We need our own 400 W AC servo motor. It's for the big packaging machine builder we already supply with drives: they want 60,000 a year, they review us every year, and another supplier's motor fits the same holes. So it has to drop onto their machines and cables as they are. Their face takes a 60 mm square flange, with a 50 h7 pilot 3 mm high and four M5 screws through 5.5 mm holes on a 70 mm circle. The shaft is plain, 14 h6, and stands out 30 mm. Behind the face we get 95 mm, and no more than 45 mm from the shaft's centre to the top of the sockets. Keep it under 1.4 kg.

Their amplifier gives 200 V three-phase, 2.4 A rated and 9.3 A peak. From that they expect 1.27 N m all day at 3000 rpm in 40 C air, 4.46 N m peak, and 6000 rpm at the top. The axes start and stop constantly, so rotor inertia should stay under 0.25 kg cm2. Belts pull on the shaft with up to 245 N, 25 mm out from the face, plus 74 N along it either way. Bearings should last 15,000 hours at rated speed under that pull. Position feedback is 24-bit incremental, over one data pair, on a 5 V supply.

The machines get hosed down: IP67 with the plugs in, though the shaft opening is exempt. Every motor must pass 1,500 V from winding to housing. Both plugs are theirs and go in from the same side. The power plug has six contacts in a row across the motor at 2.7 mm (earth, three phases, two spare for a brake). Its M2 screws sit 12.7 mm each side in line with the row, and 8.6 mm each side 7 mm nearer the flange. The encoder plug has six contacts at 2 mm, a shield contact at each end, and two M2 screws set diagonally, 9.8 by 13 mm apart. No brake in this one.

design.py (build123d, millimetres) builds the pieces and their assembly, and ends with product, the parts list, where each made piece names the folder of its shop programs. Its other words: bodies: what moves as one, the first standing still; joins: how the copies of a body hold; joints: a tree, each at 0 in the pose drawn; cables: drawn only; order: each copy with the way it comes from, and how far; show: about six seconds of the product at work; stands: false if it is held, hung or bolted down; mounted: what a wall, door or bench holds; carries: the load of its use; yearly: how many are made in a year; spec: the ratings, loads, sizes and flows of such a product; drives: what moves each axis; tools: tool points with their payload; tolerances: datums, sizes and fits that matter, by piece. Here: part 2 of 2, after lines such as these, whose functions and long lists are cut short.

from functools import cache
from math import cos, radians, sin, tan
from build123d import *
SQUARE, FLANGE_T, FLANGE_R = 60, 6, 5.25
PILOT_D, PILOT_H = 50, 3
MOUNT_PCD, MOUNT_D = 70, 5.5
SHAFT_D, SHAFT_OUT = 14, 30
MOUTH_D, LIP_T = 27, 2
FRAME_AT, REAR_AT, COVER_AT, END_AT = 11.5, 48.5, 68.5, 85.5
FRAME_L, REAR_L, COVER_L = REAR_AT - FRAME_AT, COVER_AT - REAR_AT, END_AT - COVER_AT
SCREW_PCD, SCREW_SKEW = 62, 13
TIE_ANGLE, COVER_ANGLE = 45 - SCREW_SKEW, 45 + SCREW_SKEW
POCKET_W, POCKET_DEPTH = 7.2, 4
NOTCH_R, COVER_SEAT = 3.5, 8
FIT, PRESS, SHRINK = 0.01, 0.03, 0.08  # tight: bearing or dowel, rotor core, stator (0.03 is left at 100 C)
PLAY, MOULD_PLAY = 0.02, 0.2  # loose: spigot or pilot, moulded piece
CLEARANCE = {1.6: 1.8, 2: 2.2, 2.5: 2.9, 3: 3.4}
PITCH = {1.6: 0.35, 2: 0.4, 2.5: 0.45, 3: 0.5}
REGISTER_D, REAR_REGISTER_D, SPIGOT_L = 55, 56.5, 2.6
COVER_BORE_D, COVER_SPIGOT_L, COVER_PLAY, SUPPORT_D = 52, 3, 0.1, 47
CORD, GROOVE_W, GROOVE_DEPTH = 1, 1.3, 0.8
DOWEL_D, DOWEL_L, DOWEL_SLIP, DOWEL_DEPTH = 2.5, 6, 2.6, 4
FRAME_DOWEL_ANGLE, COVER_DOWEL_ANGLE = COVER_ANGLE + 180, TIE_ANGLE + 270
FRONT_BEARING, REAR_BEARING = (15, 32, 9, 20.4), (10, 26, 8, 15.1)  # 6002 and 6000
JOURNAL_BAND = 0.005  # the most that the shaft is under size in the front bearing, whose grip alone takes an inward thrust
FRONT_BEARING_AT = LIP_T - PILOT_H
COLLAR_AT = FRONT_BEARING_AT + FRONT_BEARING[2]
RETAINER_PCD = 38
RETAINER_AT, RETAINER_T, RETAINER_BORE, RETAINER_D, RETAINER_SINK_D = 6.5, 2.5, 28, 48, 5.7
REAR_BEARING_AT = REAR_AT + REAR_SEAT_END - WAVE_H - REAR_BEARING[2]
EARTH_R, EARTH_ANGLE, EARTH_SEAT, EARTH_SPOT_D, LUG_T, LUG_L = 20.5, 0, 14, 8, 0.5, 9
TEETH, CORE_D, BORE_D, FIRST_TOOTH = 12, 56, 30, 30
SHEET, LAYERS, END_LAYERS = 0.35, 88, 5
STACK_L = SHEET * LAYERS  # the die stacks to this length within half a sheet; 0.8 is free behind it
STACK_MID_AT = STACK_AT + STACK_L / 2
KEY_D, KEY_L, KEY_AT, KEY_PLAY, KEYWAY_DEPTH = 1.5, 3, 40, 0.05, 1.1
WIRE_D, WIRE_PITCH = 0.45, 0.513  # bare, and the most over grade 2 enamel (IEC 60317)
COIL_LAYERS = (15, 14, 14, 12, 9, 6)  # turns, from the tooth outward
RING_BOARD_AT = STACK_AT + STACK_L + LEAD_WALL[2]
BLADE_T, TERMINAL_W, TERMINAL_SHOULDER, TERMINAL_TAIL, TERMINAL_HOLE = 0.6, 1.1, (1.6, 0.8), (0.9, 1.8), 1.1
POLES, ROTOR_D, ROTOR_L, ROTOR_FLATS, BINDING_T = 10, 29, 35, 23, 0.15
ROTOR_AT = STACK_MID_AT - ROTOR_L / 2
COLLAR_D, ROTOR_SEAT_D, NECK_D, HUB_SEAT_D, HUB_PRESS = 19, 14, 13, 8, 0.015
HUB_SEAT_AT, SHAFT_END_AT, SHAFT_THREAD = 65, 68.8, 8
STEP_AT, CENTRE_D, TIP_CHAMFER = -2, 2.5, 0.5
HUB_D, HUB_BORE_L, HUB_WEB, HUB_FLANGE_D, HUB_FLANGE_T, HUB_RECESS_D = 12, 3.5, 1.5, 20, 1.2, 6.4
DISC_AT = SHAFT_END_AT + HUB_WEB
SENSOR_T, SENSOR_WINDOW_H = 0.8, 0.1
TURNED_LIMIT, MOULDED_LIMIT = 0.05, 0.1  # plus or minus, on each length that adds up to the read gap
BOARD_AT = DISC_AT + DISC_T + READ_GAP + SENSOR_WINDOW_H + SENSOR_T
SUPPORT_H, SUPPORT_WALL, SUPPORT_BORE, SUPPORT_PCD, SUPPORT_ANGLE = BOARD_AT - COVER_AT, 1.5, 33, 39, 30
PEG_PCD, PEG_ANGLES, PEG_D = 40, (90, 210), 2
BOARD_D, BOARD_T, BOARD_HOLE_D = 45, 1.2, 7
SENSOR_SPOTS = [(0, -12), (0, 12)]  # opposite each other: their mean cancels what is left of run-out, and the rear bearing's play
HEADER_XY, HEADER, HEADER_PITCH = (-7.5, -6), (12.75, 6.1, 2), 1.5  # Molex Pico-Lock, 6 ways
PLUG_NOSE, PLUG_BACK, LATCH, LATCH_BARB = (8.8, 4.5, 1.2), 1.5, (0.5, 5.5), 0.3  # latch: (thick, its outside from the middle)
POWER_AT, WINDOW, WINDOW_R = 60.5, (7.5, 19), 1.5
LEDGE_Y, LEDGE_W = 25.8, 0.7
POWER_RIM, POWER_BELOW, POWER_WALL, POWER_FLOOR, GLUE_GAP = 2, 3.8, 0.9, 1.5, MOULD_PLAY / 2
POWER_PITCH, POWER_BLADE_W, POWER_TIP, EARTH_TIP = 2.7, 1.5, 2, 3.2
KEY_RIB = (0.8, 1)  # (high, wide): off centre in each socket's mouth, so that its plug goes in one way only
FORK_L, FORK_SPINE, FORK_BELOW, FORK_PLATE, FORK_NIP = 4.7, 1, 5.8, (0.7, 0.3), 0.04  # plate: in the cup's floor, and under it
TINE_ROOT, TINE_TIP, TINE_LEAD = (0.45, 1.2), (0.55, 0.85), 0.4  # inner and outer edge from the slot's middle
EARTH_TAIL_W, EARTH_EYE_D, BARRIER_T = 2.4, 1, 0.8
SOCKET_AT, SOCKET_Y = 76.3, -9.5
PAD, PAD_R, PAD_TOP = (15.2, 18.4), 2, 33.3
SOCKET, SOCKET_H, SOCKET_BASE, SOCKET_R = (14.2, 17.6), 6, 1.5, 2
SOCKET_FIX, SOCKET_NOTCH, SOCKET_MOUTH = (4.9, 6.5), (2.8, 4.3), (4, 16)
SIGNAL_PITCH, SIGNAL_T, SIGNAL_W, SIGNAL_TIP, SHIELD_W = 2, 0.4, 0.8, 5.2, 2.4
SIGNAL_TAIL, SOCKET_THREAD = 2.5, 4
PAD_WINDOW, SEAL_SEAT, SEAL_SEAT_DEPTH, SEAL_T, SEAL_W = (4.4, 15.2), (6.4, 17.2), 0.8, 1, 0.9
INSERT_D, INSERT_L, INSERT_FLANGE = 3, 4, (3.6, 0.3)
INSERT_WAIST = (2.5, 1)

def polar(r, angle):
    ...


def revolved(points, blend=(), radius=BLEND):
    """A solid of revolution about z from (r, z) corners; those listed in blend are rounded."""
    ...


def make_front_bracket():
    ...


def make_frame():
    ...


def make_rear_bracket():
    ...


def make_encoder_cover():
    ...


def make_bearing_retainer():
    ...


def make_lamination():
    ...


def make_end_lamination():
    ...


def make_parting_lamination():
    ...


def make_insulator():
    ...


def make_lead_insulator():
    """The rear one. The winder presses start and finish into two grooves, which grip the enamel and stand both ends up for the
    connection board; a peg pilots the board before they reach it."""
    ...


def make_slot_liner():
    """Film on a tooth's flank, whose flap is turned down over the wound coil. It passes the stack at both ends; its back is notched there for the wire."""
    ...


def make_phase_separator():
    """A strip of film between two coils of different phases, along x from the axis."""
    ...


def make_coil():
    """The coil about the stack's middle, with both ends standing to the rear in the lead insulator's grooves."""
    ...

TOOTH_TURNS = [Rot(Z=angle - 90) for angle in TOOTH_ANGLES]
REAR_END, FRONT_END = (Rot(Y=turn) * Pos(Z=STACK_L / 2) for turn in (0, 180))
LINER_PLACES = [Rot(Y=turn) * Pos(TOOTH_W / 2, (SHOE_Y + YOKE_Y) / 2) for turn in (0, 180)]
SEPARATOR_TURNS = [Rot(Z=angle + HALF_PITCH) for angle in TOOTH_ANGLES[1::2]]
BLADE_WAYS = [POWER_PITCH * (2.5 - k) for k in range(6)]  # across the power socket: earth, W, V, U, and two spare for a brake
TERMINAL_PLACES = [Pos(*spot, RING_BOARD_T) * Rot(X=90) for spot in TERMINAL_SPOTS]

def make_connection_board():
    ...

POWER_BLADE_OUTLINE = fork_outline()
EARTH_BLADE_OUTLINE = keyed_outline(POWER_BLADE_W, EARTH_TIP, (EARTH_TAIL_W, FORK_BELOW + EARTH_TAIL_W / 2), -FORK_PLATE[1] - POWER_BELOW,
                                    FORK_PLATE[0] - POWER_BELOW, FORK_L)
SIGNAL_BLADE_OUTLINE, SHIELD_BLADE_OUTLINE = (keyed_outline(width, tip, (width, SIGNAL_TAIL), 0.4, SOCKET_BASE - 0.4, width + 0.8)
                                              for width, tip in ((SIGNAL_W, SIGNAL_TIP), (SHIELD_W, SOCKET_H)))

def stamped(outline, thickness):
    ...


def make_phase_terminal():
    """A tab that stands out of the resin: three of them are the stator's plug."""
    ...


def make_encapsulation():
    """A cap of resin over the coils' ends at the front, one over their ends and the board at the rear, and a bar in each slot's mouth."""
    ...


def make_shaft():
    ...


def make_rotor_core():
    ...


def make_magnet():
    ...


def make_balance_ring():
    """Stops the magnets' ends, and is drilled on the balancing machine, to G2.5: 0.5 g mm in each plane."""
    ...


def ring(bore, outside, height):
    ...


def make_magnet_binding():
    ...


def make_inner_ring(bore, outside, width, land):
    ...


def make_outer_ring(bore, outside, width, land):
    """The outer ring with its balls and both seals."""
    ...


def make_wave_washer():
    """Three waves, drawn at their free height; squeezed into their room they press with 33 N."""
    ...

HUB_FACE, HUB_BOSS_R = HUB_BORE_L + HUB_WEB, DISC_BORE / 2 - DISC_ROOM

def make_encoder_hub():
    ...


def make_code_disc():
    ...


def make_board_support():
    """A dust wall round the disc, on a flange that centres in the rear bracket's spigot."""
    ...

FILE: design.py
def make_encoder_board():
    with BuildPart() as board:
        with BuildSketch():
            Circle(BOARD_D / 2)
            Circle(BOARD_HOLE_D / 2, mode=Mode.SUBTRACT)
            with PolarLocations(SUPPORT_PCD / 2, 3, SUPPORT_ANGLE):
                Circle(CLEARANCE[2] / 2, mode=Mode.SUBTRACT)
            with Locations(*[polar(PEG_PCD / 2, angle) for angle in PEG_ANGLES]):
                Circle(PEG_D / 2, mode=Mode.SUBTRACT)
        extrude(amount=BOARD_T)
    return board.part


def make_optical_sensor():
    """A QFN package with the emitter's lens and the receiver's window."""
    with BuildPart() as sensor:
        Box(4, 4, SENSOR_T, align=(Align.CENTER, Align.CENTER, Align.MIN))
        with BuildSketch(Plane.XY.offset(SENSOR_T)):
            with Locations((0, 1.1)):
                Circle(0.4)
            with Locations((0, -0.7)):
                Rectangle(2.8, 1.6)
        extrude(amount=SENSOR_WINDOW_H)
    return sensor.part


def plug_nose(play):
    """The keyed section of the harness plug, seen along y."""
    width, _, height = PLUG_NOSE
    with BuildSketch() as nose:
        with Locations((0, HEADER[2] / 2)):
            Rectangle(width - 0.8 + play, height + play)
        with Locations((0, HEADER[2] / 2 - height / 4)):
            Rectangle(width + play, height / 2 + play)
    return nose.sketch


def make_harness_header():
    """Its mouth is at y = 0 and faces +y; beside it run two ways for the plug's latches, each with a window for the barb."""
    nose, (thick, outside), (width, depth, height) = plug_nose(PLAY), LATCH, PLUG_NOSE
    with BuildPart() as header:
        Box(*HEADER, align=(Align.CENTER, Align.MAX, Align.MIN))
        with BuildSketch(Plane.XZ):
            add(nose)
        extrude(amount=depth, mode=Mode.SUBTRACT)
        with BuildSketch(Plane.XY.offset((HEADER[2] - height - PLAY) / 2)):
            inner, outer, catch = width / 2 + MOULD_PLAY, outside + PLAY, 1 + PLAY - depth
            Polygon((inner, 0), (inner, -depth), (HEADER[0], -depth), (HEADER[0], catch), (outer, catch), (outer, 0), align=None)
            mirror(about=Plane.YZ)
        extrude(amount=height + PLAY, mode=Mode.SUBTRACT)
    return header.part


def make_harness_plug():
    """A keyed nose between two latches."""
    nose, (thick, outside), (_, depth, height) = plug_nose(0), LATCH, PLUG_NOSE
    with BuildPart() as plug:
        with Locations((0, 0, HEADER[2] / 2)):
            Box(2 * outside, PLUG_BACK, HEADER[2] - MOULD_PLAY, align=(Align.CENTER, Align.MIN, Align.CENTER))
        with BuildSketch(Plane.XZ):
            add(nose)
        extrude(amount=depth)
        with BuildSketch(Plane.XY.offset((HEADER[2] - height) / 2)):
            Polygon((outside - thick, 0), (outside - thick, -depth), (outside, -depth), (outside + LATCH_BARB, 1 - depth), (outside, 1 - depth), (outside, 0), align=None)
            mirror(about=Plane.YZ)
        extrude(amount=height)
    return plug.part


# ---------------------------------------------------------------- sockets (x along the motor, z up)

EARTH_PLACE, *POWER_PLACES = [Pos(Y=y) * Rot(X=90) for y in BLADE_WAYS]
SIGNAL_PLACES = [Pos(Y=SIGNAL_PITCH * (k - 2.5)) * Rot(X=90) for k in range(6)]  # 5 V, 0 V, two spare for a battery, data pair
SHIELD_PLACES = [Pos(Y=SIGNAL_PITCH * k) * Rot(X=90) for k in (-3.5, 3.5)]
SOCKET_SCREWS = [(side * SOCKET_FIX[0], side * SOCKET_FIX[1]) for side in (1, -1)]
SOCKET_INSERTS = [(-x, y) for x, y in SOCKET_SCREWS]


@cache
def make_power_blade():
    return stamped(POWER_BLADE_OUTLINE, BLADE_T)


@cache
def make_earth_blade():
    """Longer than the others, so that it mates first; its lead is hooked through the eye before it is soldered."""
    blank = stamped(EARTH_BLADE_OUTLINE, BLADE_T)
    with BuildPart() as blade:
        add(blank)
        with Locations((0, -FORK_BELOW)):
            Hole(EARTH_EYE_D / 2)
    return blade.part


@cache
def make_signal_blade():
    return stamped(SIGNAL_BLADE_OUTLINE, SIGNAL_T)


@cache
def make_shield_blade():
    return stamped(SHIELD_BLADE_OUTLINE, SIGNAL_T)


def make_power_socket():
    """A cup moulded round six blades; its rim lies on the window's ledge at z = 0. Barriers under it part the tails and guide the terminals."""
    blade, earth, floor = make_power_blade(), make_earth_blade(), POWER_FLOOR - POWER_BELOW
    rim = [size - 2 * GLUE_GAP for size in WINDOW]
    cup = [size - 2 * LEDGE_W for size in rim]
    with BuildPart() as socket:
        with BuildSketch():
            RectangleRounded(*rim, WINDOW_R)
        extrude(amount=POWER_RIM, taper=0.6)
        with BuildSketch():
            RectangleRounded(*cup, WINDOW_R)
        extrude(amount=-POWER_BELOW, taper=0.6)
        with BuildSketch(Plane.XY.offset(-POWER_BELOW)), GridLocations(0, POWER_PITCH, 1, len(POWER_PLACES)):
            SlotOverall(FORK_L + BARRIER_T, BARRIER_T + 0.1)
        extrude(amount=POWER_BELOW - FORK_BELOW - TINE_ROOT[1], taper=0.6)
        with BuildSketch(Plane.XY.offset(floor)) as mouth:
            Rectangle(*(size - 2 * POWER_WALL for size in cup))
            fillet(mouth.vertices().group_by(Axis.X)[0], WINDOW_R - POWER_WALL)
            fillet(mouth.vertices().group_by(Axis.X)[-1], WINDOW_R)
            with Locations((POWER_WALL - cup[0] / 2, -2 * POWER_PITCH)):
                Rectangle(2 * KEY_RIB[0], KEY_RIB[1], mode=Mode.SUBTRACT)
        extrude(amount=POWER_RIM - floor, taper=-0.6, mode=Mode.SUBTRACT)
        with Locations(*POWER_PLACES):
            add(blade, mode=Mode.SUBTRACT)
        with Locations(EARTH_PLACE):
            add(earth, mode=Mode.SUBTRACT)
    return socket.part


def make_encoder_socket():
    """A shroud on a base plate, moulded round eight contacts and two inserts for the plug's screws."""
    signal, shield, insert = make_signal_blade(), make_shield_blade(), make_plug_insert()
    (x, y), (notch_x, notch_y) = (size / 2 for size in SOCKET), SOCKET_NOTCH
    with BuildPart() as socket:
        with BuildSketch() as tower:
            Polygon((-x, y), (-x, -notch_y), (-notch_x, -notch_y), (-notch_x, -y), (x, -y), (x, -notch_y), (notch_x, -notch_y), (notch_x, y), align=None)
            fillet(tower.vertices().filter_by(lambda v: abs(v.X) > notch_x + 1 and abs(v.Y) > notch_y + 1), SOCKET_R)
            fillet(tower.vertices().filter_by(lambda v: abs(v.Y + notch_y) < 0.01 or abs(abs(v.X) - notch_x) < 0.01), 0.6)
        extrude(amount=SOCKET_H, taper=0.5)
        with BuildSketch():
            RectangleRounded(*SOCKET, SOCKET_R)
        extrude(amount=SOCKET_BASE, taper=0.5)
        with BuildSketch(Plane.XY.offset(SOCKET_H)):
            RectangleRounded(SOCKET_MOUTH[0], SOCKET_MOUTH[1] - 0.15, 0.3)
            with Locations((-SOCKET_MOUTH[0] / 2, SIGNAL_PITCH)):
                Rectangle(2 * KEY_RIB[0], KEY_RIB[1], mode=Mode.SUBTRACT)
        extrude(amount=SOCKET_BASE - SOCKET_H, taper=0.6, mode=Mode.SUBTRACT)
        # the front block is cored out from below
        with BuildSketch():
            with Locations((-SOCKET_FIX[0], 0.3)):
                RectangleRounded(2, 6.6, 0.5)
        extrude(amount=SOCKET_H - SOCKET_BASE, taper=1, mode=Mode.SUBTRACT)
        with Locations(*SOCKET_SCREWS):
            Hole(CLEARANCE[1.6] / 2)
        with Locations(*[(*spot, SOCKET_H) for spot in SOCKET_INSERTS]):
            Hole(2 / 2, SOCKET_H - 1.2)
            add(insert, mode=Mode.SUBTRACT)
        with Locations(*SIGNAL_PLACES):
            add(signal, mode=Mode.SUBTRACT)
        with Locations(*SHIELD_PLACES):
            add(shield, mode=Mode.SUBTRACT)
    return socket.part


def make_socket_seal():
    outside = [size - MOULD_PLAY for size in SEAL_SEAT]
    with BuildPart() as seal:
        with BuildSketch():
            RectangleRounded(*outside, WINDOW_R)
            RectangleRounded(*(size - 2 * SEAL_W for size in outside), WINDOW_R - SEAL_W, mode=Mode.SUBTRACT)
        extrude(amount=SEAL_T)
    return seal.part


@cache
def make_plug_insert():
    """An M2 insert whose waist the moulding locks in; its flange lies on z = 0."""
    (flange, thick), (waist, length) = INSERT_FLANGE, INSERT_WAIST
    blank = revolved([(1, -INSERT_L), (INSERT_D / 2, -INSERT_L), (INSERT_D / 2, 0), (flange / 2, 0), (flange / 2, thick), (1 + thick, thick), (1, 0)])
    with BuildPart() as insert:
        add(blank)
        with BuildSketch(Plane.XY.offset(-INSERT_L / 2)):
            Circle(INSERT_D)
            RegularPolygon(waist / 2, 6, major_radius=False, mode=Mode.SUBTRACT)
        extrude(amount=length / 2, both=True, mode=Mode.SUBTRACT)
    return insert.part


def make_earth_lug():
    """A ring terminal for M3; its barrel points along y."""
    with BuildPart() as lug:
        with BuildSketch():
            Circle(2.75)
            Rectangle(2.6, LUG_L, align=(Align.CENTER, Align.MIN))
            Circle(1.6, mode=Mode.SUBTRACT)
        extrude(amount=LUG_T)
        with BuildSketch(Plane.XZ.offset(-LUG_L)):
            with Locations((0, LUG_T + 0.8)):
                Circle(1.1)
                Circle(0.6, mode=Mode.SUBTRACT)
        extrude(amount=4)
    return lug.part


# ---------------------------------------------------------------- standard parts


def screw(d, length, head, key=0, cross=0):
    """A screw from its head's (r, z) corners, with a hexagon socket or a cross recess."""
    tip, top = 0.12 * d, head[-1][1]
    blank = revolved([(0, -length), (d / 2 - tip, -length), (d / 2, tip - length), *head, (0, top)])
    with BuildPart() as part:
        add(blank)
        with BuildSketch(Plane.XY.offset(top)):
            if key:
                RegularPolygon(key / 2, 6, major_radius=False)
            else:
                Rectangle(cross, cross / 4)
                Rectangle(cross / 4, cross)
        extrude(amount=-0.5 * d, mode=Mode.SUBTRACT)
    return part.part


def make_cap_screw(d, length):
    head, key = {2.5: (4.5, 2), 3: (5.5, 2.5)}[d]
    return screw(d, length, [(d / 2, 0), (head / 2, 0), (head / 2, 0.9 * d), (head / 2 - 0.1 * d, d)], key=key)


def make_pan_screw(d, length):
    head, high = {1.6: (3.2, 1.3), 2: (4, 1.6), 3: (5.6, 2.4)}[d]
    return screw(d, length, [(d / 2, 0), (head / 2, 0), (head / 2, 0.45 * high), (0.43 * head, 0.78 * high), (0.3 * head, high)], cross=d)


def make_sunk_screw(d, length):
    head = 2.24 * d
    return screw(d, length, [(d / 2, (d - head) / 2), (head / 2, 0)], key=0.6 * d)


def make_dowel(d, length):
    with BuildPart() as dowel:
        Cylinder(d / 2, length, align=(Align.CENTER, Align.CENTER, Align.MIN))
        chamfer(dowel.edges().filter_by(GeomType.CIRCLE), d / 10)
    return dowel.part


def o_ring_bore(d):
    return d - 2 * CORD


def make_o_ring(d):
    """The O-ring for a spigot of that diameter."""
    with BuildPart() as seal:
        Torus((o_ring_bore(d) + CORD) / 2, CORD / 2)
    return seal.part


# ---------------------------------------------------------------- assembly

MOTOR = Plane((0, 0, SQUARE / 2), x_dir=(0, 1, 0), z_dir=(1, 0, 0)).location
FORWARD = Rot(X=180)
WASHER_T, SMALL_WASHER_T = 0.5, 0.3


def at(z, r=0, angle=0):
    """A place on the motor: back from the mounting face, out from the axis and round it."""
    return MOTOR * Pos(*polar(r, angle), z)


TOOTH_PLACES = [at(STACK_MID_AT) * turn for turn in TOOTH_TURNS]
SHEET_PLACES = [Pos(Z=SHEET * k - STACK_L / 2) for k in range(LAYERS)]
MIDDLE_SHEETS, END_SHEETS = SHEET_PLACES[END_LAYERS:-END_LAYERS], SHEET_PLACES[:END_LAYERS] + SHEET_PLACES[-END_LAYERS:-1]
POWER = Pos(POWER_AT, 0, SQUARE / 2 + LEDGE_Y)
SIGNAL = Pos(SOCKET_AT, SOCKET_Y, SQUARE / 2 + PAD_TOP)
HARNESS = at(BOARD_AT + BOARD_T) * Pos(*HEADER_XY)
EARTH = at(REAR_AT + EARTH_SEAT, EARTH_R, EARTH_ANGLE) * Rot(Y=180)

if __name__ == "__main__":
    lamination, end_lamination, parting_lamination = make_lamination(), make_end_lamination(), make_parting_lamination()
    insulator, lead_insulator, liner, coil = make_insulator(), make_lead_insulator(), make_slot_liner(), make_coil()
    magnet, balance_ring, sensor = make_magnet(), make_balance_ring(), make_optical_sensor()
    dowel, washer = make_dowel(DOWEL_D, DOWEL_L), ring(3.2, 7, WASHER_T)  # the spring washers are drawn pressed flat
    assembly = Compound(children=[
        at(0) * make_front_bracket(),  # Front bracket-1
        at(FRAME_AT) * make_frame(),  # Frame-1
        at(REAR_AT) * make_rear_bracket(),  # Rear bracket-1
        at(COVER_AT) * make_encoder_cover(),  # Encoder cover-1
        at(RETAINER_AT) * make_bearing_retainer(),  # Bearing retainer-1
        *[at(RETAINER_AT + RETAINER_T, RETAINER_PCD / 2, 45 + 90 * k) * make_sunk_screw(2.5, 10) for k in range(4)],  # Retainer screw
        *[at(POCKET_DEPTH - WASHER_T, SCREW_PCD / 2, TIE_ANGLE + 90 * k) * FORWARD * make_cap_screw(3, 50) for k in range(4)],  # Housing screw
        *[at(POCKET_DEPTH - WASHER_T, SCREW_PCD / 2, TIE_ANGLE + 90 * k) * washer for k in range(4)],  # Spring washer
        *[at(COVER_AT + COVER_SEAT, SCREW_PCD / 2, COVER_ANGLE + 90 * k) * make_cap_screw(2.5, 12) for k in range(4)],  # Cover screw
        *[at(joint - DOWEL_L / 2, SCREW_PCD / 2, FRAME_DOWEL_ANGLE) * dowel for joint in (FRAME_AT, REAR_AT)],  # Dowel
        at(COVER_AT - DOWEL_L / 2, SCREW_PCD / 2, COVER_DOWEL_ANGLE) * dowel,  # Dowel-3
        at(FRAME_AT + GROOVE_W / 2) * make_o_ring(REGISTER_D),  # Front O-ring-1
        at(REAR_AT - GROOVE_W / 2) * make_o_ring(REAR_REGISTER_D),  # Rear O-ring-1
        at(COVER_AT + GROOVE_W / 2) * make_o_ring(COVER_BORE_D),  # Cover O-ring-1
        Pos(KEY_AT, 0, 0) * make_dowel(KEY_D, KEY_L),  # Stator pin-1
        *[place * layer * lamination for place in TOOTH_PLACES for layer in MIDDLE_SHEETS],  # Lamination
        *[place * layer * end_lamination for place in TOOTH_PLACES for layer in END_SHEETS],  # End lamination
        *[place * SHEET_PLACES[-1] * parting_lamination for place in TOOTH_PLACES],  # Parting lamination
        *[place * FRONT_END * insulator for place in TOOTH_PLACES],  # Insulator
        *[place * REAR_END * lead_insulator for place in TOOTH_PLACES],  # Lead insulator
        *[place * side * liner for place in TOOTH_PLACES for side in LINER_PLACES],  # Slot liner
        *[place * coil for place in TOOTH_PLACES],  # Coil
        *[at(STACK_MID_AT) * turn * make_phase_separator() for turn in SEPARATOR_TURNS],  # Phase separator
        at(RING_BOARD_AT) * make_connection_board(),  # Connection board-1
        *[at(RING_BOARD_AT) * place * make_phase_terminal() for place in TERMINAL_PLACES],  # Phase terminal
        at(STACK_MID_AT) * make_encapsulation(),  # Encapsulation-1
        at(0) * make_shaft(),  # Shaft-1
        at(ROTOR_AT) * make_rotor_core(),  # Rotor core-1
        *[at(ROTOR_AT) * Rot(Z=360 / POLES * k) * magnet for k in range(POLES)],  # Magnet
        *[place * balance_ring for place in (at(ROTOR_AT) * FORWARD, at(ROTOR_AT + ROTOR_L))],  # Balance ring
        at(ROTOR_AT) * make_magnet_binding(),  # Magnet binding-1
        at(FRONT_BEARING_AT) * make_inner_ring(*FRONT_BEARING),  # Front bearing inner ring-1
        at(FRONT_BEARING_AT) * make_outer_ring(*FRONT_BEARING),  # Front bearing outer ring-1
        at(REAR_BEARING_AT) * make_inner_ring(*REAR_BEARING),  # Rear bearing inner ring-1
        at(REAR_BEARING_AT) * make_outer_ring(*REAR_BEARING),  # Rear bearing outer ring-1
        at(REAR_BEARING_AT + REAR_BEARING[2]) * make_wave_washer(),  # Wave washer-1
        at(SHAFT_END_AT - HUB_BORE_L) * make_encoder_hub(),  # Encoder hub-1
        at(DISC_AT) * make_code_disc(),  # Code disc-1
        at(DISC_AT) * make_cap_screw(3, 8),  # Hub screw-1
        at(COVER_AT) * make_board_support(),  # Board support-1
        at(BOARD_AT) * make_encoder_board(),  # Encoder board-1
        *[at(BOARD_AT) * Pos(*spot) * Rot(Z=180 * k) * Rot(Y=180) * sensor for k, spot in enumerate(SENSOR_SPOTS)],  # Optical sensor
        HARNESS * make_harness_header(),  # Harness header-1
        HARNESS * make_harness_plug(),  # Harness plug-1
        *[at(BOARD_AT + BOARD_T, SUPPORT_PCD / 2, SUPPORT_ANGLE + 120 * k) * make_pan_screw(2, 10) for k in range(3)],  # Board screw
        POWER * make_power_socket(),  # Power socket-1
        *[POWER * place * make_power_blade() for place in POWER_PLACES],  # Power blade
        POWER * EARTH_PLACE * make_earth_blade(),  # Earth blade-1
        EARTH * make_earth_lug(),  # Earth lug-1
        EARTH * Pos(Z=LUG_T) * washer,  # Spring washer-5
        EARTH * Pos(Z=LUG_T + WASHER_T) * make_pan_screw(3, 6),  # Earth screw-1
        SIGNAL * make_encoder_socket(),  # Encoder socket-1
        *[SIGNAL * place * make_signal_blade() for place in SIGNAL_PLACES],  # Signal blade
        *[SIGNAL * place * make_shield_blade() for place in SHIELD_PLACES],  # Shield blade
        *[SIGNAL * Pos(*spot, SOCKET_H) * make_plug_insert() for spot in SOCKET_INSERTS],  # Plug insert
        SIGNAL * Pos(Z=-SEAL_SEAT_DEPTH) * make_socket_seal(),  # Socket seal-1
        *[SIGNAL * Pos(*spot, SOCKET_BASE) * ring(1.7, 4, SMALL_WASHER_T) for spot in SOCKET_SCREWS],  # Socket washer
        *[SIGNAL * Pos(*spot, SOCKET_BASE + SMALL_WASHER_T) * make_pan_screw(1.6, 5) for spot in SOCKET_SCREWS],  # Socket screw
    ])


AHEAD, BEHIND, ABOVE, BELOW = [-1, 0, 0], [1, 0, 0], [0, 0, 1], [0, 0, -1]
CAST, RESIN = "aluminium A380", "PBT-GF30 V0"


def copies(name, count, first=1):
    return [f"{name}-{k}" for k in range(first, first + count)]


def put(names, way=None, travel=0, **more):
    return {"put": [names] if isinstance(names, str) else names, **({"from": way, "travel": travel} if way else {}), **more}


def made(folder, material, finish, **more):
    return {"folder": folder, "material": material, "finish": finish, **more}


def bought(name, material, finish, **more):
    return {"bought": name, "material": material, "finish": finish, **more}


def way(place, *direction):
    return list(Plane(place).from_local_coords(direction) - place.position)


def stack(k):
    """The sheets of segment k, from the front."""
    ends = copies("End lamination", len(END_SHEETS), k * len(END_SHEETS) + 1)
    return [*ends[:END_LAYERS], *copies("Lamination", len(MIDDLE_SHEETS), k * len(MIDDLE_SHEETS) + 1), *ends[END_LAYERS:], f"Parting lamination-{k + 1}"]


def segment_steps(k):
    """The sheets are pressed onto each other in the die, one a stroke, and leave it as a stack."""
    first, *rest = stack(k)
    return {"group": f"segment {k + 1}", "steps": [
        put(first), *[put(name, BEHIND, 3) for name in rest],
        put(f"Lead insulator-{k + 1}", BEHIND, 6), put(f"Insulator-{k + 1}", AHEAD, 6),
        put(f"Slot liner-{2 * k + 1}", way(TOOTH_PLACES[k], 1, 0, 0), 8), put(f"Slot liner-{2 * k + 2}", way(TOOTH_PLACES[k], -1, 0, 0), 8),
        put(f"Coil-{k + 1}", in_place="wound")]}


def screw_steps(screw, washer, toward_tip, length):
    """A screw gets its washer first, and the two go in as one."""
    return {"group": screw, "steps": [put(screw), put(washer, toward_tip, length + 2)]}


def on_ring(z, r, angle, turn=1):
    """A cable's point that runs round the axis."""
    return ["housing", list(at(z, r, angle).position), way(at(z) * Rot(Z=angle), 0, turn, 0)]


def lead(d, finish, *points):
    return {"d": d, "finish": finish, "through": [p if p[0] == "housing" else ["housing", list(p[0]), list(p[1])] for p in points]}


STACKS = [stack(k) for k in range(TEETH)]
SEPARATORS = copies("Phase separator", len(SEPARATOR_TURNS))
POTTED = [*copies("Coil", TEETH), *copies("Insulator", TEETH), *copies("Lead insulator", TEETH), *copies("Slot liner", 2 * TEETH),
          *SEPARATORS, *[sheets[-1] for sheets in STACKS], "Connection board-1", *copies("Phase terminal", 3)]
POWER_METAL = [*copies("Power blade", len(POWER_PLACES)), "Earth blade-1"]
SOCKET_METAL = copies("Signal blade", 6) + copies("Shield blade", 2) + copies("Plug insert", 2)
LEAD_D, LEAD_R, HARNESS_D = 1.1, 22.3, 0.6
LOOP_AT, LOOP_Y, LOOP_Z, LOOP_R, LOOP_PITCH = BOARD_AT + 6, 8, SQUARE / 2 + 8.5, 4.5, 0.7


def harness_wire(k, blade, finish):
    """From a blade's tail to way k of the plug, through a loop that lets the cover lie aside while it is plugged in."""
    start = (SIGNAL * blade).position - Vector(0, 0, SIGNAL_TAIL)
    end = (HARNESS * Pos(HEADER_PITCH * (k - 2.5), PLUG_BACK, HEADER[2] / 2)).position
    y = start.Y + (SOCKET_Y - start.Y) / 4  # gathered, clear of the window's ends
    r, down, out, back = LOOP_R + LOOP_PITCH * (k - 2.5), (0, 0, -1), (0, 1, 0), (0, -1, 0)
    return lead(HARNESS_D, finish, (start, down), ((start.X, y, LOOP_Z + r + LOOP_R + 1), down), ((LOOP_AT, y + LOOP_R, LOOP_Z + r), out),
                ((LOOP_AT, LOOP_Y, LOOP_Z + r), out), ((LOOP_AT, LOOP_Y + r, LOOP_Z), down), ((LOOP_AT, LOOP_Y, LOOP_Z - r), back),
                ((LOOP_AT, end.Y + LOOP_R, LOOP_Z - r), back), (end + Vector(0, 0, 0.5), down), (end, down))


product = {
    "name": "AC servo motor, 400 W, 60 mm flange",
    "yearly": 60000,
    "pieces": {
        "Front bracket": made("front_bracket", CAST, "aluminium", inside="black paint"),  # bright mounting face; sides and pilot's face are black too
        "Frame": made("frame", "aluminium 6063-T6", "black paint", inside="aluminium"),
        "Rear bracket": made("rear_bracket", CAST, "black paint", inside="aluminium"),
        "Encoder cover": made("encoder_cover", CAST, "black paint"),
        "Bearing retainer": made("bearing_retainer", "sintered steel", "steel"),
        "Lamination": made("lamination", "electrical steel M270-35A", "steel"),
        "End lamination": made("end_lamination", "electrical steel M270-35A", "steel"),
        "Parting lamination": made("parting_lamination", "electrical steel M270-35A", "steel"),
        "Stator pin": {"bought": f"ISO2338 {KEY_D}x{KEY_L}"},

        "Insulator": made("insulator", RESIN, "white plastic"),
        "Lead insulator": made("lead_insulator", RESIN, "white plastic"),
        "Slot liner": made("slot_liner", "PET", "white plastic", flexible=True, set=True),  # its legs are folded as it is pushed in, not afterwards
        "Phase separator": made("phase_separator", "PET", "white plastic", flexible=True),
        # The wire is bought and wound here; drawn as one body
        "Coil": bought(f"enamelled copper wire {WIRE_D} mm, grade 2, class F, coil of {sum(COIL_LAYERS)} turns", "copper", "copper", grams=8.3),
        "Connection board": made("connection_board", "FR4", "green"),
        "Phase terminal": made("phase_terminal", "phosphor bronze", "silver"),
        "Encapsulation": made("encapsulation", "bakelite", "black plastic"),
        "Shaft": made("shaft", "steel C45", "steel"),
        "Rotor core": made("rotor_core", "sintered steel", "steel"),
        "Magnet": bought("NdFeB N45SH segment magnet, nickel-plated", "neodymium magnet", "nickel", grams=5.2),
        "Balance ring": made("balance_ring", "brass C260", "brass"),
        "Magnet binding": bought("aramid cord 0.15 mm, wound wet with epoxy", "aramid fibre", "#c9a227 plastic", grams=0.7, flexible=True),  # limp only until it is cured; drawn as a sleeve
        # Both bearings are 2RS, C3; each outer ring is drawn with its balls, and in the black of its seals
        "Front bearing inner ring": {"bought": "BEARING 6002", "finish": "steel", "grams": 9},
        "Front bearing outer ring": {"bought": "BEARING 6002", "finish": "blackened steel", "grams": 21},
        "Rear bearing inner ring": {"bought": "BEARING 6000", "finish": "steel", "grams": 5},
        "Rear bearing outer ring": {"bought": "BEARING 6000", "finish": "blackened steel", "grams": 14},
        "Wave washer": bought("wave spring washer 21 x 25.6 x 0.3, 3 waves, 2 high, 33 N at 1.2", "spring steel", "blackened steel", grams=0.4, flexible=True),
        "Encoder hub": made("encoder_hub", "aluminium 6061-T6", "aluminium"),
        "Code disc": bought("reflective glass code disc 30 x 10 x 1", "glass", "chrome", grams=1.6),
        "Board support": made("board_support", RESIN, "black plastic"),
        "Encoder board": made("encoder_board", "FR4", "green"),
        "Optical sensor": bought("reflective optical encoder chip, 24 bit, 3.3 V, 125 C, reads 0.5 off its track, QFN-16", "epoxy", "black plastic", grams=0.05),
        "Harness header": bought("Molex Pico-Lock 504050-0691 header, 150 C", "PA6-GF30", "black plastic", grams=0.2),
        "Harness plug": bought("Molex Pico-Lock 504051-0601 latching plug, 150 C", "PA6", "black plastic", grams=0.15),
        "Power socket": made("power_socket", RESIN, "#303034 plastic"),
        "Power blade": made("power_blade", "phosphor bronze", "silver"),
        "Earth blade": made("earth_blade", "phosphor bronze", "silver"),
        "Earth lug": bought("ring terminal M3, tinned, for 0.25 to 0.5 mm2", "copper", "tin", grams=0.25),
        "Encoder socket": made("encoder_socket", RESIN, "black plastic"),
        "Signal blade": made("signal_blade", "phosphor bronze", "nickel"),
        "Shield blade": made("shield_blade", "phosphor bronze", "nickel"),
        "Plug insert": bought("flanged mould-in insert M2 x 4, nickel-plated", "brass", "nickel", grams=0.15,
                              threads=[{"male": False, "d": 2, "pitch": PITCH[2], "from": [0, 0, 0], "to": [0, 0, -INSERT_L]}]),
        # FKM, since the frame reaches 100 C at the rated load in air of 40 C
        "Socket seal": made("socket_seal", "rubber FKM", "black rubber"),
        "Front O-ring": {"bought": f"ORING {o_ring_bore(REGISTER_D)}x{CORD}", "material": "rubber FKM"},
        "Rear O-ring": {"bought": f"ORING {o_ring_bore(REAR_REGISTER_D)}x{CORD}", "material": "rubber FKM"},
        "Cover O-ring": {"bought": f"ORING {o_ring_bore(COVER_BORE_D)}x{CORD}", "material": "rubber FKM"},
        "Dowel": {"bought": f"ISO2338 {DOWEL_D}x{DOWEL_L}"},
        # Screws without a spring washer carry a removable locking patch, which also seals the retainer's four through holes
        "Housing screw": {"bought": "ISO4762 M3x50", "finish": "blackened steel"},
        "Spring washer": {"bought": "DIN137 M3", "finish": "zinc steel"},
        "Cover screw": {"bought": "ISO4762 M2.5x12", "finish": "blackened steel"},
        "Retainer screw": {"bought": "ISO10642 M2.5x10", "finish": "zinc steel"},
        "Hub screw": {"bought": "ISO4762 M3x8", "finish": "blackened steel"},
        "Board screw": {"bought": "ISO7045 M2x10", "finish": "zinc steel"},
        "Earth screw": {"bought": "ISO7045 M3x6", "finish": "zinc steel"},
        "Socket screw": {"bought": "ISO7045 M1.6x5", "finish": "nickel"},
        "Socket washer": bought("plain washer 1.7 x 4 x 0.3", "steel", "nickel", grams=0.03),
    },
    "bodies": {
        "housing": ["Front bracket-1"],
        "rotor": ["Shaft-1", "Rotor core-1", *copies("Magnet", POLES), "Magnet binding-1", *copies("Balance ring", 2),
                  "Front bearing inner ring-1", "Rear bearing inner ring-1", "Encoder hub-1", "Code disc-1", "Hub screw-1"],
    },
    "joins": [
        *[[one, other, "press"] for sheets in STACKS for one, other in zip(sheets, sheets[1:])],  # the interlocks
        # The frame is shrunk on at 180 C over retaining compound; every sheet is gripped and potted, but only some are listed
        *[[name, "Frame-1", "glue"] for sheets in STACKS for name in sheets[30::30]],
        *[[name, "Connection board-1", "solder"] for name in copies("Coil", TEETH) + copies("Phase terminal", 3)],
        *[["Encapsulation-1", name, "overmould"] for name in POTTED],
        *[[name, "Shaft-1", "press"] for name in ("Rotor core-1", *copies("Balance ring", 2), "Front bearing inner ring-1", "Rear bearing inner ring-1", "Encoder hub-1")],
        ["Front bearing outer ring-1", "Front bracket-1", "press"], ["Stator pin-1", "Frame-1", "glue"],
        *[[name, other, "glue"] for name in copies("Magnet", POLES) for other in ("Rotor core-1", "Magnet binding-1")],
        ["Code disc-1", "Encoder hub-1", "glue"],
        ["Dowel-1", "Frame-1", "press"], ["Dowel-2", "Frame-1", "press"], ["Dowel-3", "Rear bracket-1", "press"],
        *[[name, "Encoder board-1", "solder"] for name in (*copies("Optical sensor", 2), "Harness header-1")], ["Harness plug-1", "Harness header-1", "snap"],
        *[["Power socket-1", name, "overmould"] for name in POWER_METAL],
        ["Power socket-1", "Rear bracket-1", "glue"],
        *[["Encoder socket-1", name, "overmould"] for name in SOCKET_METAL],
    ],
    # Output end and pilot have the servo flange's limits. The front bearing's seat locates the rotor and the core's seat carries the torque, each by its grip.
    # The faces that have a place lead from the front bearing to the encoder's read gap
    "tolerances": {
        "Shaft": {"datums": [[(FRONT_BEARING[0] + FIT) / 2, 0, (STEP_AT + COLLAR_AT) / 2], [COLLAR_D / 2 - 1, 0, COLLAR_AT]],
                  "features": [{"at": [SHAFT_D / 2, 0, -SHAFT_OUT / 2], "size": "h6"},
                               {"at": [(FRONT_BEARING[0] + FIT) / 2, 0, (STEP_AT + COLLAR_AT) / 2], "size": [-JOURNAL_BAND, 0]},
                               {"at": [(ROTOR_SEAT_D + PRESS) / 2, 0, STACK_MID_AT], "size": "js5"},
                               {"at": [HUB_SEAT_D / 3, 0, SHAFT_END_AT], "place": TURNED_LIMIT}]},
        "Front bracket": {"features": [{"at": [PILOT_D / 2, 0, -PILOT_H / 2], "size": "h7"},
                                       {"at": [MOUTH_D / 2 + 1, 0, FRONT_BEARING_AT], "place": TURNED_LIMIT}]},
        "Frame": {"features": [{"at": [SQUARE / 2 - 1, 0, FRAME_L], "place": TURNED_LIMIT}]},
        "Rear bracket": {"features": [{"at": [SQUARE / 2 - 1, 0, 0], "place": TURNED_LIMIT}]},
        "Encoder hub": {"features": [{"at": [HUB_FLANGE_D / 2 - 1, 0, HUB_FACE], "place": TURNED_LIMIT}]},
        "Board support": {"features": [{"at": [(SUPPORT_BORE + SUPPORT_WALL) / 2, 0, SUPPORT_H], "place": MOULDED_LIMIT}]},
    },
    "joints": [{"name": "shaft", "type": "hinge", "on": "housing", "moves": "rotor", "at": [0, 0, SQUARE / 2], "axis": [1, 0, 0]}],
    "drives": [{"joint": "shaft", "by": ["Coil-1", "Magnet-1"], "rated": 1.27, "peak": 4.46, "speed": 6000 * 6, "brake": False}],
    "tools": [{"on": "Shaft-1", "at": [-25, 0, SQUARE / 2], "payload_kg": 25}],  # the allowed radial load of 245 N, as a mass
    # Power: 200 V three-phase from the amplifier, 2.4 A rated and 9.3 A peak, on the power socket's blades U, V and W, whose forks grip the
    #   stator's three terminals: there is no phase lead. The connection board joins the coils in star.
    #   Earth: a 0.35 mm2 lead from its blade's eye to the lug, both behind the face of the rear bracket's bearing boss.
    # Encoder: 5 V, 0.15 A at most from the amplifier, on the encoder socket; six ETFE wires (shield twice, 5 V, 0 V, data pair) to the latching
    #   plug on the encoder board, whose step-down converter gives 3.3 V to both sensors, controller, memory and line driver.
    # There is no brake and no fan. Fuses, overload protection and the stop circuit (safe torque off, dynamic brake) are in the amplifier.
    "cables": [
        lead(LEAD_D, "green and yellow plastic", ((EARTH * Pos(0, LUG_L, LUG_T + 0.8)).position, ABOVE), on_ring(POWER_AT + 0.5, LEAD_R, 45),
             ((POWER * EARTH_PLACE * Pos(0, -FORK_BELOW, -BLADE_T / 2)).position, (0, -1, 0))),
        *[harness_wire(k, blade, f"{colour} plastic") for k, (blade, colour) in enumerate(zip(
            [SHIELD_PLACES[0], *SIGNAL_PLACES[:2], *SIGNAL_PLACES[4:], SHIELD_PLACES[1]], ("grey", "red", "black", "blue", "white", "grey")))],
    ],
    "order": [
        *[segment_steps(k) for k in range(TEETH)],
        {"group": "frame", "steps": [put("Frame-1"), put("Stator pin-1", BELOW, 6)]},
        # A collet on the core's outside holds the twelve segments until the resin has cured in its mould
        {"group": "stator", "steps": [
            put("@segment 1"), *[put(f"@segment {k + 1}", BEHIND, 45) for k in range(1, TEETH)], put(SEPARATORS, BEHIND, 45),
            put("Connection board-1", BEHIND, 8), put(copies("Phase terminal", 3), BEHIND, 8), put("Encapsulation-1", in_place="poured"),
            put("@frame", AHEAD, 45), put("Dowel-1", AHEAD, 8), put("Dowel-2", BEHIND, 8)]},
        # The bound rotor is balanced on its bearing seats, and then magnetised
        {"group": "rotor", "steps": [
            put("Shaft-1"), put("Balance ring-1", BEHIND, 62), put("Rotor core-1", BEHIND, 60), put("Balance ring-2", BEHIND, 25),
            *[put(f"Magnet-{k + 1}", way(at(0) * Rot(Z=360 / POLES * k), 1, 0, 0), 10) for k in range(POLES)], put("Magnet binding-1", in_place="wound"),
            put(["Rear bearing inner ring-1", "Rear bearing outer ring-1"], BEHIND, 16)]},
        *[screw_steps(f"Housing screw-{k}", f"Spring washer-{k}", BEHIND, 50) for k in range(1, 5)],
        screw_steps("Earth screw-1", "Spring washer-5", BEHIND, 6),
        *[screw_steps(f"Socket screw-{k}", f"Socket washer-{k}", BELOW, 5) for k in (1, 2)],
        # Both sockets are moulded round their metal, not slid over it
        {"group": "power socket", "steps": [put(POWER_METAL), put("Power socket-1", ABOVE, 10)]},
        {"group": "rear bracket", "steps": [
            put("Rear bracket-1"), put("Dowel-3", BEHIND, 8), put("Rear O-ring-1", AHEAD, 6), put("Cover O-ring-1", BEHIND, 6), put("Wave washer-1", AHEAD, 25),
            put("@power socket", ABOVE, 14), put("Earth lug-1", AHEAD, 20), put("@Earth screw-1", AHEAD, 26)]},
        {"group": "encoder board", "steps": [put("Encoder board-1"), put(copies("Optical sensor", 2), AHEAD, 5), put("Harness header-1", BEHIND, 5)]},
        {"group": "encoder socket", "steps": [put(SOCKET_METAL), put("Encoder socket-1", ABOVE, 10)]},
        {"group": "cover", "steps": [
            put("Encoder cover-1"), put("Socket seal-1", ABOVE, 6), put("@encoder socket", ABOVE, 10),
            *[put(f"@{name}", ABOVE, 12) for name in copies("Socket screw", 2)]]},
        put("Front bracket-1"), put(["Front bearing inner ring-1", "Front bearing outer ring-1"], BEHIND, 20),
        put("Bearing retainer-1", BEHIND, 12), put(copies("Retainer screw", 4), BEHIND, 18), put("Front O-ring-1", BEHIND, 6),
        # A sleeve through the pilot's opening backs the inner ring as the shaft is pressed in
        put("@rotor", BEHIND, 50), put("@stator", BEHIND, 65), put("@rear bracket", BEHIND, 30),
        *[put(f"@{name}", AHEAD, 60) for name in copies("Housing screw", 4)],
        # The screw draws the hub home. The disc is laid in its glue, pushed true to 0.003 under a camera as the shaft turns, and cured by light
        put("Encoder hub-1", BEHIND, 10), put("Hub screw-1", BEHIND, 12), put("Code disc-1", BEHIND, 5),
        put("Board support-1", BEHIND, 10), put("@encoder board", BEHIND, 8),
        put(copies("Board screw", 3), BEHIND, 14), put("Harness plug-1", ABOVE, 6), put("@cover", BEHIND, 15), put(copies("Cover screw", 4), BEHIND, 24),
    ],
    "show": [{"move": {"shaft": 90}, "seconds": 0.7}, {"move": {"shaft": 180}, "seconds": 0.7}, {"move": {"shaft": -180}, "seconds": 1.3},
             {"move": {"shaft": 1080}, "seconds": 2.2, "steady": True}, {"move": {"shaft": 720}, "seconds": 1.1}],
    "carries": [{"on": ["Shaft-1"], "newtons": 245}],
    "stands": False,
    "mounted": ["Front bracket-1"],
    # IP67 holds with both plugs fitted, and not at the shaft
    "spec": {"size": [SHAFT_OUT + END_AT, SQUARE, SQUARE / 2 + PAD_TOP + SOCKET_H + INSERT_FLANGE[1]], "grams": 1200, "volts": 200, "watts": 400, "ip": 67,
             "mates": [["Front bracket-1", f"PCD {MOUNT_PCD}"]],
             "loads": [{"on": "Shaft-1", "newtons": 245, "way": [0, 0, -1], "at": [-25, 0, SQUARE / 2]},
                       {"on": "Shaft-1", "newtons": 74, "way": [1, 0, 0], "at": [-SHAFT_OUT, 0, SQUARE / 2]}, {"joint": "shaft", "newton_metres": 4.46}]},
}
